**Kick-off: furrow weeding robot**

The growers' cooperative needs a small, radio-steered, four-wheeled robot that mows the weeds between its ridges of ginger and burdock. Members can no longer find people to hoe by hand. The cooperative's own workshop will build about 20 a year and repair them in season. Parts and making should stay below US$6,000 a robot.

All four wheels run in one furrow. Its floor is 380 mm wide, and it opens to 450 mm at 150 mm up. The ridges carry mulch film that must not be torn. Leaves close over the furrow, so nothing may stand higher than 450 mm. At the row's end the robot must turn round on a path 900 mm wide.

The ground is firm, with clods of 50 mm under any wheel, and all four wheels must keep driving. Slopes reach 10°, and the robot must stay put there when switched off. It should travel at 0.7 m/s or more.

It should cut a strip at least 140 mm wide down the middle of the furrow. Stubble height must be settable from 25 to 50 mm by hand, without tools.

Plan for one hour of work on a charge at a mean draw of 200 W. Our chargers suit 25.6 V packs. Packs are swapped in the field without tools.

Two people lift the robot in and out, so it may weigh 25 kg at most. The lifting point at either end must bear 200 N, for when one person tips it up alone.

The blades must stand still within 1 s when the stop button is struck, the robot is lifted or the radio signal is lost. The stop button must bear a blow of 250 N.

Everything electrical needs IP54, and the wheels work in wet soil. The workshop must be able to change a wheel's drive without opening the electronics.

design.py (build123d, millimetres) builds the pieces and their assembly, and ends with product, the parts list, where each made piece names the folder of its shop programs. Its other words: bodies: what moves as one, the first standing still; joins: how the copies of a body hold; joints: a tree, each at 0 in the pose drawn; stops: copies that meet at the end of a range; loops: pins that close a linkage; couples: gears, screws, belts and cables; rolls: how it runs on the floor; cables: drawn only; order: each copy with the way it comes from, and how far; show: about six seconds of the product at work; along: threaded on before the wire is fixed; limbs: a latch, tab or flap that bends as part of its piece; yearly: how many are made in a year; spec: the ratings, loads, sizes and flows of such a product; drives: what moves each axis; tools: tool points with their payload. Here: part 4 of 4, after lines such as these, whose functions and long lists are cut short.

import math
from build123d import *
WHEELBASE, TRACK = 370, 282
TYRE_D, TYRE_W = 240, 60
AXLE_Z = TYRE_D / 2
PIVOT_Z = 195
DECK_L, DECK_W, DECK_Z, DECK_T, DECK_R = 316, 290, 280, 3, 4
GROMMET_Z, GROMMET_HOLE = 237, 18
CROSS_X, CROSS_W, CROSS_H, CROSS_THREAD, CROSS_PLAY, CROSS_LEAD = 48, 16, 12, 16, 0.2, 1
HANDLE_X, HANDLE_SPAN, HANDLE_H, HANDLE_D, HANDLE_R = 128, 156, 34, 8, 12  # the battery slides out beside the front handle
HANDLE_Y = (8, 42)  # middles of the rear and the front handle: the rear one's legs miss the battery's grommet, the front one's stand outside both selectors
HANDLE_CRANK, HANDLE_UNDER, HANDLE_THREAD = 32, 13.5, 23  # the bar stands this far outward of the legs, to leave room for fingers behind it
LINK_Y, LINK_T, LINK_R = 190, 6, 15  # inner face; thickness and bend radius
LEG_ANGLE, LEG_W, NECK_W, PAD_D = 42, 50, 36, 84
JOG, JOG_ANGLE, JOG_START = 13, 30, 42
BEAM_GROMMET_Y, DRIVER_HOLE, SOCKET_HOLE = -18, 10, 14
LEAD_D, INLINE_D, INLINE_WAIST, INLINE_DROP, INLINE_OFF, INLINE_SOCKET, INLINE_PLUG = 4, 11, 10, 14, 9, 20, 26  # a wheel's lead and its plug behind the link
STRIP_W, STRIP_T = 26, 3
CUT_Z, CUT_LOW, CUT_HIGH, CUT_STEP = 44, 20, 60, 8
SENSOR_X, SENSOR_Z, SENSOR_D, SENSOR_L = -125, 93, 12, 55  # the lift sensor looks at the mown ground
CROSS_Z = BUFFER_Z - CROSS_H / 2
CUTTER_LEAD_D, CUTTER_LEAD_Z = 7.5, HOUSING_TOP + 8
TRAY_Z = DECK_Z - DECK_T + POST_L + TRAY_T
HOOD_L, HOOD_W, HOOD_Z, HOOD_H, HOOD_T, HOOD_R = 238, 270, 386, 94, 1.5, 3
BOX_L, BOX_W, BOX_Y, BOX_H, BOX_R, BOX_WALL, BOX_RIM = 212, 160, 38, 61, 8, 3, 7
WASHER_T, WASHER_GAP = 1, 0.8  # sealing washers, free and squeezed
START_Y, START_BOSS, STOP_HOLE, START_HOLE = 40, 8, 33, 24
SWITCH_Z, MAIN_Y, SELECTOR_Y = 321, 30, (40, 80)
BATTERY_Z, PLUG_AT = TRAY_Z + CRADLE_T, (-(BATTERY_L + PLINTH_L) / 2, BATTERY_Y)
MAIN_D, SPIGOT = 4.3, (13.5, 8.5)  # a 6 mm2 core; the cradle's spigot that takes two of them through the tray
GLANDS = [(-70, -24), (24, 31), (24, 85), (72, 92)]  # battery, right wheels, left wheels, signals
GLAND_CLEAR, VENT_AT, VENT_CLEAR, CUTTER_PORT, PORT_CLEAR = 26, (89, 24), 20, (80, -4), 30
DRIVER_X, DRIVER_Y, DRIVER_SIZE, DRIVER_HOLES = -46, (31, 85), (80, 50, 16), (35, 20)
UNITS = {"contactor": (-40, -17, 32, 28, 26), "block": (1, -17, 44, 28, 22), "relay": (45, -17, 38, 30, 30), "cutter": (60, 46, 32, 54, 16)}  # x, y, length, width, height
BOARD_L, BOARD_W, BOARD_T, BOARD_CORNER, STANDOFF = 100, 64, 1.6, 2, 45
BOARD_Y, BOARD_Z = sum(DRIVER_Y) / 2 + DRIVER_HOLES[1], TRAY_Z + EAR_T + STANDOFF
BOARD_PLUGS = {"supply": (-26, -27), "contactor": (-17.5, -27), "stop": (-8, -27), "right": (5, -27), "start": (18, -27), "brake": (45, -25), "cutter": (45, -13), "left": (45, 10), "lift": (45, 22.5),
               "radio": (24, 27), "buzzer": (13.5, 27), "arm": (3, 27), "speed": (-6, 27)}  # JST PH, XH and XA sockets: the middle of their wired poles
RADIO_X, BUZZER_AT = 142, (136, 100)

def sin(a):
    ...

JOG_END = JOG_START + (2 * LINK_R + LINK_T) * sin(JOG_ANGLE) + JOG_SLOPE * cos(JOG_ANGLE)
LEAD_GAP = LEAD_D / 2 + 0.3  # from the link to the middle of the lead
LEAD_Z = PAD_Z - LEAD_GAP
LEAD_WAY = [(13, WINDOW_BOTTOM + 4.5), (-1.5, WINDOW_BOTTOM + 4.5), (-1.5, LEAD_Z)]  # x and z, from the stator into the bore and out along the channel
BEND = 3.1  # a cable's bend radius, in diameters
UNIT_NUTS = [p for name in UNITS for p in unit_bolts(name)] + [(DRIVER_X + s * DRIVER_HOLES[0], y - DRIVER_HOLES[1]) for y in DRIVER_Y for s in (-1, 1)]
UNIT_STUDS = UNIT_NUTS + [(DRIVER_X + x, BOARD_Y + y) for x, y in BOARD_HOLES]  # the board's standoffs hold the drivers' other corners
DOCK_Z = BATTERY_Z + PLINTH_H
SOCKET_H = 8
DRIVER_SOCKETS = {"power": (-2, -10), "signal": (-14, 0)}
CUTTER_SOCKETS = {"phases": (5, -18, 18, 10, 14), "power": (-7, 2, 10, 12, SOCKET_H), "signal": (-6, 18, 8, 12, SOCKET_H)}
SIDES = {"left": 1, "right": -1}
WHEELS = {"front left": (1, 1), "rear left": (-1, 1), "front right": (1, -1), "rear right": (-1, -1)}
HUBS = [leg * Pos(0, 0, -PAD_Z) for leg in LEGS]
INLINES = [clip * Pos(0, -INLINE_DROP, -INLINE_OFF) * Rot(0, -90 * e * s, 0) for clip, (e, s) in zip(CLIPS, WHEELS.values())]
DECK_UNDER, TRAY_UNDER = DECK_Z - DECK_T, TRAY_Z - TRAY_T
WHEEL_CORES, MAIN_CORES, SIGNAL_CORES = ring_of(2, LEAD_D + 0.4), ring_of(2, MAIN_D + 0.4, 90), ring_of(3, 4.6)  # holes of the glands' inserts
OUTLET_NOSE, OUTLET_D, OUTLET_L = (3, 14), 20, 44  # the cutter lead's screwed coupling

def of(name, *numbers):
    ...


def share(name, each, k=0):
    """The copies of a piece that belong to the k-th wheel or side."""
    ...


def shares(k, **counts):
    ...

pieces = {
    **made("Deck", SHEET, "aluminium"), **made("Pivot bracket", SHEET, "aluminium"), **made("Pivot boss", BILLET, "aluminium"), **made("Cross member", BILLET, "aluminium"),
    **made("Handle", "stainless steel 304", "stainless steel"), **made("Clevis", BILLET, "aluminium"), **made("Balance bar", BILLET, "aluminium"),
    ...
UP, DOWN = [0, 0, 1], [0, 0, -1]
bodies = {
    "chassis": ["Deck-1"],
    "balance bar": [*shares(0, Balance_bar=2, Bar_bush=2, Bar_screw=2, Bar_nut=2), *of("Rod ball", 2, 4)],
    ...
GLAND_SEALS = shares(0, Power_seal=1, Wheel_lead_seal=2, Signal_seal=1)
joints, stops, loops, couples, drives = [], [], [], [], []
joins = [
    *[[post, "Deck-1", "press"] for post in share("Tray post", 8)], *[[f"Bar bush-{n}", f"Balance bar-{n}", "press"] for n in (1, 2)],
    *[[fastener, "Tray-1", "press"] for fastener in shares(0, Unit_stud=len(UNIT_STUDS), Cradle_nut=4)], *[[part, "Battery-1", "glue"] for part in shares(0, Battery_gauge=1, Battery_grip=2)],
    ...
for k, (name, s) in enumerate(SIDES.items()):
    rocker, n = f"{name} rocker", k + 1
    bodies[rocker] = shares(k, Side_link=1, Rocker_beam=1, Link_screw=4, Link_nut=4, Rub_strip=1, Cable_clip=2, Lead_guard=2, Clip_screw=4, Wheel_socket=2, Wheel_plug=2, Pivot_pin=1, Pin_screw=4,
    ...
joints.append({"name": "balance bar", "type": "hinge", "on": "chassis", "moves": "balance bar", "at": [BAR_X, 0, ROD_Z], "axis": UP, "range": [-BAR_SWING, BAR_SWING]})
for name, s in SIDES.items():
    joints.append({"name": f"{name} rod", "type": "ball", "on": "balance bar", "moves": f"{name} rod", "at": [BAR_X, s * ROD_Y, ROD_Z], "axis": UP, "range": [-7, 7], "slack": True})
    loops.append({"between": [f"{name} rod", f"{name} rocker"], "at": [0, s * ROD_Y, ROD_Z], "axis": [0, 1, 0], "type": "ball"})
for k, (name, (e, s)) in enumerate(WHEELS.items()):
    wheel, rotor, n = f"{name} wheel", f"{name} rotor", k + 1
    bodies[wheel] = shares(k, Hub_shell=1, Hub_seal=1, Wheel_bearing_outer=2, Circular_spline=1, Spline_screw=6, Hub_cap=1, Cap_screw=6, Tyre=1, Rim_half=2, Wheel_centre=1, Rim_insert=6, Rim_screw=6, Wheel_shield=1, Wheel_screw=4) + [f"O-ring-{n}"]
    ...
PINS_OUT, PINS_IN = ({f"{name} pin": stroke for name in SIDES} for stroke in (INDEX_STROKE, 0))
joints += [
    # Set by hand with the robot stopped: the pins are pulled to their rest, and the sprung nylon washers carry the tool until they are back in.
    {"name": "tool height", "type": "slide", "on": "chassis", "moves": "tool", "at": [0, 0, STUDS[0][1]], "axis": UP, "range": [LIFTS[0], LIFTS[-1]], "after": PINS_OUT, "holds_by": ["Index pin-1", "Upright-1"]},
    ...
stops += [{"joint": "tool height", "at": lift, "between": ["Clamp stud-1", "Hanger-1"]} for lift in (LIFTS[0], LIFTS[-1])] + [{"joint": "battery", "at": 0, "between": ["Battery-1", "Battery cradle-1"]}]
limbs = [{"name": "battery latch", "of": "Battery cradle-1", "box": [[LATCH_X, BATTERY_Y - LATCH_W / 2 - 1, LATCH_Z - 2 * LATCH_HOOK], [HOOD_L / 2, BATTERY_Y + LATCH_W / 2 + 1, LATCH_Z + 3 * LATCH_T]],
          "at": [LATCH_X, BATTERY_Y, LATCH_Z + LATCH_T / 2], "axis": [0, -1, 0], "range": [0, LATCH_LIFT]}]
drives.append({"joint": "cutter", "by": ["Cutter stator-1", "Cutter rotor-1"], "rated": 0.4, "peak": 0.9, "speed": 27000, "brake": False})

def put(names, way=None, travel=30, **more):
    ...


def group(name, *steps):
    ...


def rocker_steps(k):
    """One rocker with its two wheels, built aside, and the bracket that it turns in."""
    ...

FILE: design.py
def each_side(steps):
    return [step for k, s in enumerate(SIDES.values()) for step in steps(k, k + 1, [0, s, 0], [0, -s, 0])]


order = [
    *rocker_steps(0), *rocker_steps(1),
    *[group(f"handle {n}", put([f"Handle-{n}"]), put(share("Handle nut", 2, n - 1), DOWN, 20)) for n in (1, 2)],
    *[group(f"plate {n}", put([f"Balance bar-{n}"]), put([f"Bar bush-{n}"], way, 8)) for n, way in ((1, DOWN), (2, UP))],
    group("bar", put(["@plate 1"]), put(["@rod 1"], UP, 15), put(["@rod 2"], UP, 15), put(["@plate 2"], UP, 15), put(share("Bar screw", 2), UP, 35), put(share("Bar nut", 2), DOWN, 15)),
    group("shaft", put(["Spindle-1"]), put(["Spindle bearing inner-1", "Spindle bearing outer-1"], DOWN, 55), put(["Bearing sleeve-1"], UP, 80), put(["Spindle bearing inner-2", "Spindle bearing outer-2"], UP, 55)),
    group("cowl", put(["Cowl-1"]), put(share("Cowl insert", 2), DOWN, 40), put(["Lead seal-1"], DOWN, 45)),
    group("motor", put(["Spindle housing-1"]), put(["Spindle seal-1"], UP, 60), put(["@shaft"], UP, 95), put(["Hub shim-1"], DOWN, 35), put(share("Spindle key", 2), [1, 0, 0], 10),
          put(["Cutter stator-1", "Cutter rotor-1"], UP, 50), put(share("Motor screw", 4), DOWN, 20), put(["Spindle washer-2"], UP, 20), put(["Spindle nut-2"], UP, 20),
          put(["Cowl gasket-1"], UP, 45), put(["@cowl"], UP, 70), put(share("Cowl screw", 2), DOWN, 25)),
    group("disc", put(["Blade disc-1"]), put(["Blade hub-1"], UP, 10), put(share("Disc screw", 6), UP, 15), put(share("Blade", 2), DOWN, 10), put(share("Blade bolt", 2), DOWN, 20), put(share("Blade nut", 2), UP, 15)),
    *each_side(lambda k, n, out, inward: [group(f"upright {n}", put([f"Upright-{n}"]), put(shares(k, Clamp_stud=2, Guide_stud=1), inward, 20)),
                                         group(f"hanger {n}", put([f"Hanger-{n}"]), put(share("Hanger nut", 2, k), DOWN, 10),
                                               put([f"Index nut-{n}"], out, 10), put([f"Index body-{n}", f"Index pin-{n}"], out, 25))]),
    group("tool", put(["Guard top-1"]), put(["Guard skirt-1"], DOWN, 70), put(["Guard skirt-2"], DOWN, 70), put(["@upright 1"], UP, 20), put(["@upright 2"], UP, 20),
          put(share("Foot screw", 4), DOWN, 80), put(share("Foot nut", 4), UP, 15),
          put(["Lift sensor-1"], UP, 20), put(["Sensor nut-1"], UP, 50), put(["Sensor nut-2"], DOWN, 70), put(["@motor"], UP, 150), put(share("Housing screw", 4), DOWN, 80),
          put(["@disc"], DOWN, 70), put(["Spindle washer-1"], DOWN, 40), put(["Spindle nut-1"], DOWN, 40),
          *each_side(lambda k, n, out, inward: [put([f"@hanger {n}"], out, 40), put(share("Clamp washer", 2, k), out, 15), put(share("Clamp spring", 2, k), out, 15), put(share("Clamp nut", 2, k), out, 15)]),
          put(share("Cross member", 2), UP, 15), put(share("Hanger screw", 4), UP, 25)),
    group("box", put(["Box-1"]), put(share("Box insert", 4), DOWN, 12), put(share("Lid insert", 4), UP, 15), put(["Switch washer-3"], [-1, 0, 0], 10), put(["Main switch-1"], [-1, 0, 0], 40), put(["Panel nut-3"], [1, 0, 0], 40),
          put(of("Gland washer", 5, 6), [1, 0, 0], 10), put(share("Selector", 2), [1, 0, 0], 30), put(of("Gland nut", 5, 6), [-1, 0, 0], 25)),
    group("lid", put(["Lid-1"]), put(share("Switch washer", 2), UP, 15), put(["Stop switch-1", "Stop head-1"], UP, 40), put(["Start button-1"], UP, 40), put(of("Panel nut", 1, 2), DOWN, 40)),
    *[group(f"corner {k + 1}", put([f"Hood bracket-{k + 1}"]), put(share("Hood insert", 2, k), [0, s, 0], 12)) for k, s in enumerate((1, 1, -1, -1))],
    group("tray", put(["Tray-1"]), put(shares(0, Unit_stud=len(UNIT_STUDS), Cradle_nut=4), DOWN, 15), put(share("Gland washer", 4) + ["Vent washer-1", "Switch washer-4"], DOWN, 10),
          put(share("Gland", 4) + ["Vent-1", "Cutter socket-1"], DOWN, 15), put(share("Gland nut", 4) + ["Vent nut-1", "Panel nut-4"], UP, 15), put(GLAND_SEALS, DOWN, 20),
          put(["Gasket-1"], UP, 20), put(["@box"], UP, 20), put(share("Box screw", 4), DOWN, 15)),

    put(["Deck-1"]), put(share("Tray post", 8), DOWN, 15), put(["Grommet-5"], UP, 10),
    put(["@handle 1"], UP, 20), put(["@handle 2"], UP, 20), put(share("Handle locknut", 4), DOWN, 15), put(["Receiver-1", "Buzzer-1"], DOWN, 20), put(share("Signal screw", 4), UP, 45),
    put(["Clevis-1"], DOWN, 30), put(share("Clevis screw", 3), UP, 20),
    *each_side(lambda k, n, out, inward: [put([f"Grommet-{n}"], out, 10), put([f"@bracket {n}"], inward, 20), put(share("Bracket screw", 2, k), out, 20), put(share("Bracket nut", 2, k), inward, 15)]),
    *each_side(lambda k, n, out, inward: [put([f"@rocker {n}"], out, 110), put([f"Lever-{n}"], inward, 30), put([f"Lever washer-{n}"], inward, 20), put([f"Lever nut-{n}"], inward, 20)]),
    put(["@bar"], [-1, 0, 0], 180), put(["Shoulder screw-1"], UP, 50), *each_side(lambda k, n, out, inward: [put([f"Rod screw-{n}"], inward, 25)]),
    put(["@tool"], DOWN, 260),
    *each_side(lambda k, n, out, inward: [put(shares(k, Buffer=2, Buffer_sleeve=2), out, 20), put(share("Buffer screw", 2, k), out, 45)]),
    put(["@tray"], UP, 40), put(share("Tray screw", 4), UP, 25), put(["Cutter plug-1"], path=[[0, 0, -40], [120, 0, 0]]),
    put(shares(0, Wheel_driver=2, Cutter_driver=1, Brake_relay=1, Fuse_block=1, Contactor=1), UP, 70), put(share("Unit nut", len(UNIT_NUTS)), UP, 65),
    put(share("Standoff", 4), UP, 65), put(["Control board-1"], UP, 20), put(share("Board screw", 4), UP, 20),
    put(["Battery cradle-1"], UP, 70), put(share("Cradle screw", 4), UP, 90), put(["Battery plug-1"], UP, 70), put(share("Plug screw", 2), UP, 70),
    *[put([f"@corner {b}"], UP, 80) for b in (1, 2, 3, 4)], put(share("Corner screw", 4), UP, 50),
    put(["Gasket-2"], UP, 20), put(["@lid"], UP, 40), put(share("Lid screw", 4), UP, 30),
    put(["Hood-1"], UP, 120), *each_side(lambda k, n, out, inward: [put(share("Hood screw", 4, k), out, 15)]),
    put(bodies["battery"], [1, 0, 0], HOOD_L + 5),
]


# ---------------------------------------------------------------- cables
def lead(d, finish, *corners):
    """A cable through corners (x, y, z) on the chassis or (body, point), each rounded to three diameters and a little more."""
    marks = [(c[0], Vector(c[1])) if isinstance(c[0], str) else ("chassis", Vector(c)) for c in corners]
    ways = [(b[1] - a[1]).normalized() for a, b in zip(marks, marks[1:])]
    through = [(*marks[0], ways[0])]
    for (body, corner), before, after in zip(marks[1:], ways, ways[1:]):
        radius, half = BEND * d, math.radians(before.get_angle(after)) / 2
        cut = radius * math.tan(half)
        crown = corner + (after - before).normalized() * (radius / math.cos(half) - radius)
        for point, way in ((corner - before * cut, before), (crown, (before + after).normalized()), (corner + after * cut, after)):
            if (point - through[-1][1]).length > 1.5:
                through.append((body, point, way))
    if (marks[-1][1] - through[-1][1]).length < 1.5:
        through.pop()
    through.append((*marks[-1], ways[-1]))
    return {"d": d, "finish": finish, "through": [[body, [round(v, 2) for v in point], [round(v, 3) for v in way]] for body, point, way in through]}


def hop(d, finish, start, end, z, *via):
    """From one upright terminal to another, at height z."""
    return lead(d, finish, start, (*start[:2], z), *[(*p, z) for p in via], (*end[:2], z), end)


def twin(d, start, end, z):
    """A red and a black core side by side, from one pair of upright terminals to another."""
    across = (Vector(*end[:2]) - Vector(*start[:2])).cross(Vector(UP)).normalized() * (d / 2 + 0.2)
    return [hop(d, finish, tuple(Vector(start) + across * s), tuple(Vector(end) + across * s), z) for finish, s in (("red plastic", 1), ("black plastic", -1))]


def plug(name, pin=0):
    x, y = BOARD_PLUGS[name]
    return DRIVER_X + x + pin, BOARD_Y + y, BOARD_Z + BOARD_T


def switch_wires(d, finish, name, z, *corners):
    """Two leads side by side, from a socket of the board up to z and on through the corners."""
    gap = d / 2 + 0.4
    return [lead(d, finish, plug(name, s * gap), (*plug(name, s * gap)[:2], z - s * gap), *[(x, y, h - s * gap) for x, y, h in corners]) for s in (-1, 1)]


def terminal(unit, dx, dy, above=0):
    x, y, _, _, height = UNITS[unit]
    return x + dx, y + dy, TRAY_Z + height + above


def socket(k, name):
    x, y = DRIVER_SOCKETS[name]
    return DRIVER_X + x, DRIVER_Y[k] + y, TRAY_Z + DRIVER_SIZE[2] + SOCKET_H


def cutter_socket(name):
    dx, dy, _, _, above = CUTTER_SOCKETS[name]
    return terminal("cutter", dx, dy, above)


def through_gland(k, core, low, high):
    """Two corners of a lead that rises through a gland."""
    return [(GLANDS[k][0] + core[0], GLANDS[k][1] + core[1], z) for z in (low, high)]


def motor_lead(k):
    """From the stator out through the axle, and up the link under its guard to its plug."""
    name, (e, s) = list(WHEELS.items())[k]
    local = lambda frame, *point: (f"{name.split()[1]} rocker", (frame * Pos(*point)).position)
    knee = [r * math.tan(math.radians(JOG_ANGLE / 2)) for r in (LINK_R + LINK_T + LEAD_GAP, LINK_R - LEAD_GAP)]
    rise = (PIVOT_Z - INLINE_DROP - AXLE_Z) / sin(LEG_ANGLE)
    way = [*LEAD_WAY, (JOG_START + knee[0], LEAD_Z), (JOG_END - knee[1], LEAD_Z + JOG), (rise, LEAD_Z + JOG)]
    return lead(LEAD_D, "light grey rubber", *[local(HUBS[k], u, 0, z) for u, z in way], local(INLINES[k], 0, 0, INLINE_PLUG + 6), local(INLINES[k], 0, 0, INLINE_PLUG))


def harness(k):
    """From a wheel's socket through the beam, in a loop over the pivot, and through a gland to its driver."""
    name, (e, s) = list(WHEELS.items())[k]
    rocker, core = f"{name.split()[1]} rocker", WHEEL_CORES[e < 0]
    x, beam, under, socket_z = core[0], s * (LINK_Y + BEAM_GROMMET_Y), 249, TRAY_Z + DRIVER_SIZE[2] + 5 + core[0]
    return lead(LEAD_D, "light grey rubber", *[(rocker, (INLINES[k] * Pos(0, 0, -z)).position) for z in (INLINE_SOCKET, INLINE_SOCKET + 16)],
                (rocker, (x, beam, PIVOT_Z + 16)), (rocker, (x, beam, GROMMET_Z + 7)), (x, s * (DECK_W / 2 + 4), GROMMET_Z), (x, s * (124 + x), GROMMET_Z), (33 + x, s * (124 + x), GROMMET_Z),
                (33 + x, s * 102, under), *through_gland(1 + (s > 0), core, under, socket_z), (DRIVER_X + 28, DRIVER_Y[s > 0] + e * 7, socket_z))


# Rails. Battery, 25.6 V, 44 A at peak: a 50 A fuse at the pack's terminal, then connector, contactor and fuse block, each for 60 A, on two 6 mm2 cores.
# Wheel drivers, 25.6 V, 15 A fuse each, 1.5 mm2: each feeds two motors (3.9 A rated, limited to 6 A) and reads their Hall rings at 5 V, on one harness and plug a wheel.
# Cutter driver, 25.6 V, 25 A fuse, 2.5 mm2: the cutter motor takes 9 A rated and is limited to 20 A, on 3 x 1.5 mm2 through the brake relay and the cutter's plug.
# Control board, 25.6 V from the contactor's live stud through the block's 2 A way and the main switch, then its own 0.5 A fuse: contactor and brake relay (80 mA each),
# lift sensor (25 mA), buzzer (15 mA), and 9 V at 0.1 A for the controller, whose 5 V feeds receiver, start button and speed selector, and whose 3.3 V feeds the tilt sensor.
# The board's sockets are keyed by series and number of poles: two take the same plug only where their pin-out is the same.
# Blade: stop button, arm selector and lift sensor lie in series with the brake relay's coil and the cutter driver's enable. When one opens, or the supply fails, the relay
# falls and shorts the motor through its resistors, which stops the blades in 0.8 s. The controller drops it too on tilt, on a knock, and when the radio's run key is let go.
# Wheels: the stop button's second contact takes the enable from their drivers, which brake; the contactor, whose coil its first contact feeds, opens 0.3 s later.
MAIN_POSTS = [(-BOX_L / 2 + 16, MAIN_Y + dy, SWITCH_Z + 7.5) for dy in (-4, 4)]
OUTLET_BACK, OUTLET_TAIL = ((*CUTTER_PORT, TRAY_UNDER - WASHER_GAP - z) for z in (-12, OUTLET_L))
SENSOR_TOP, OVER_CROSS = SENSOR_Z + SENSOR_L, CROSS_Z + CROSS_H + 1.8
cables = [
    *[motor_lead(k) for k in range(4)], *[harness(k) for k in range(4)],
    lead(CUTTER_LEAD_D, "black rubber", ("tool", (39.5, 0, CUTTER_LEAD_Z)), ("tool", (112, 0, CUTTER_LEAD_Z)), ("tool", (112, 54, 172)), (64, 54, 196), (*CUTTER_PORT, 208), OUTLET_TAIL),
    *[lead(MAIN_D, finish, *[(PLUG_AT[0], PLUG_AT[1] - core[1], z) for z in (DOCK_Z, 245 - core[1])], *through_gland(0, core, 245 - core[1], z), (*end[:2], z), end)
      for finish, core, z, end in (("red plastic", MAIN_CORES[0], 331, terminal("contactor", -5, 9)), ("black plastic", MAIN_CORES[1], 337, terminal("block", -7, -10)))],
    hop(MAIN_D, "red plastic", terminal("contactor", 8, -3), terminal("block", -4, -3), 330),
    *twin(2.4, terminal("block", -18, 9), socket(0, "power"), 324), *twin(2.4, terminal("block", -11, 9), socket(1, "power"), 329), *twin(3, terminal("block", 7, 9), cutter_socket("power"), 326),

    hop(5.5, "black rubber", cutter_socket("phases"), terminal("relay", 8, -9), 345), hop(5.5, "black rubber", terminal("relay", -2, 7), OUTLET_BACK, 338),
    hop(3, "red plastic", terminal("contactor", 0, 9), terminal("block", -19, 2), 326), hop(1.6, "red plastic", terminal("block", -15, 3), MAIN_POSTS[0], 336), hop(1.6, "red plastic", MAIN_POSTS[1], plug("supply", -1), 350),
    lead(1.6, "black plastic", plug("supply", 1), (*plug("supply", 1)[:2], 346), (-71, 36, 346), (-55, 16, 337), (*terminal("block", -10, 3)[:2], 337), terminal("block", -10, 3)),
    hop(3, "grey rubber", plug("right"), socket(0, "signal"), 354),
    lead(3, "grey rubber", plug("left"), (*plug("left")[:2], 352), (19, DRIVER_Y[1], 352), (19, DRIVER_Y[1], 326), (*socket(1, "signal")[:2], 326), socket(1, "signal")),
    hop(3, "grey rubber", plug("cutter"), cutter_socket("signal"), 351),
    *switch_wires(3, "red rubber", "stop", 360, (-40, 22, 360), (-32, 0, 346), (-7.5, 0, 346)),
    hop(2.5, "grey rubber", plug("contactor"), terminal("contactor", -3, 0), 364), hop(2.5, "grey rubber", plug("brake"), terminal("relay", -13, 9), 349, (22, 50)),
    *switch_wires(1.4, "green plastic", "start", 356, (22, 58, 356), (38, START_Y + 2, 358), (7.5, START_Y, 358)),  # this loop and the stop leads let the lid lift 70 mm
    *switch_wires(1.4, "yellow plastic", "arm", 359, (44, 54, 359), (70, SELECTOR_Y[0], SWITCH_Z), (BOX_L / 2 - 22 + WASHER_GAP, SELECTOR_Y[0], SWITCH_Z)),
    *switch_wires(1.4, "blue plastic", "speed", 363, (-45, 85, 363), (40, SELECTOR_Y[1], 363), (66, SELECTOR_Y[1], SWITCH_Z), (BOX_L / 2 - 22 + WASHER_GAP, SELECTOR_Y[1], SWITCH_Z)),
    lead(3, "black rubber", (RADIO_X - 14, 0, 268), (108, 0, 268), (100, 50, 251), *through_gland(3, SIGNAL_CORES[2], 251, 354), (*plug("radio")[:2], 354), plug("radio")),
    lead(3, "black rubber", (BUZZER_AT[0] - 12, BUZZER_AT[1], 266), (110, BUZZER_AT[1], 266), (94, GLANDS[3][1] + 4, 251), *through_gland(3, SIGNAL_CORES[0], 251, 358), (*plug("buzzer")[:2], 358), plug("buzzer")),
    lead(3, "black rubber", ("tool", (SENSOR_X, 0, SENSOR_TOP)), ("tool", (SENSOR_X, 0, SENSOR_TOP + 24)), ("tool", (SENSOR_X - 10, 45, SENSOR_TOP + 40)), (-85, 64, 200), (-80, 64, OVER_CROSS), (70, 64, OVER_CROSS),
         *through_gland(3, SIGNAL_CORES[1], OVER_CROSS, 350), (*plug("lift")[:2], 350), plug("lift")),
]

product = {
    "name": "Four-wheeled furrow weeding robot",
    "yearly": 20,
    "pieces": pieces, "bodies": bodies, "joins": joins, "joints": joints, "stops": stops, "loops": loops, "couples": couples, "drives": drives, "limbs": limbs,
    "tools": [{"on": "Blade disc-1", "at": [0, 0, CUT_Z], "payload_kg": 0}],
    "rolls": {"along": [1, 0, 0], "wheels": [[f"{name} wheel", f"Tyre-{k + 1}"] for k, name in enumerate(WHEELS)]},
    "cables": cables,
    "order": order,
    "show": [{"move": PINS_OUT, "seconds": 0.4}, {"move": {"tool height": -2 * CUT_STEP}, "seconds": 0.8}, {"move": PINS_IN, "seconds": 0.4}, {"move": {"cutter": 720}, "seconds": 0.7},
             {"move": {"cutter": 4320, "roll": 700}, "seconds": 2.5, "steady": True}, {"move": {"cutter": 5040, "roll": 800}, "seconds": 0.8}, {"move": {"roll": 600}, "seconds": 0.9}],
    "spec": {"size": [WHEELBASE + TYRE_D, 2 * (LINK_Y + LINK_T + STRIP_T), 406], "grams": 18000, "volts": 25.6, "watts": 200, "run_hours": 1, "ip": 54,
             "loads": [{"joint": "left rocker", "newton_metres": 40}, {"on": "Handle-1", "newtons": 200, "way": UP, "at": [-HANDLE_X - HANDLE_CRANK, HANDLE_Y[0], DECK_Z + HANDLE_H]}, {"on": "Stop head-1", "newtons": 250, "way": DOWN}]},
}
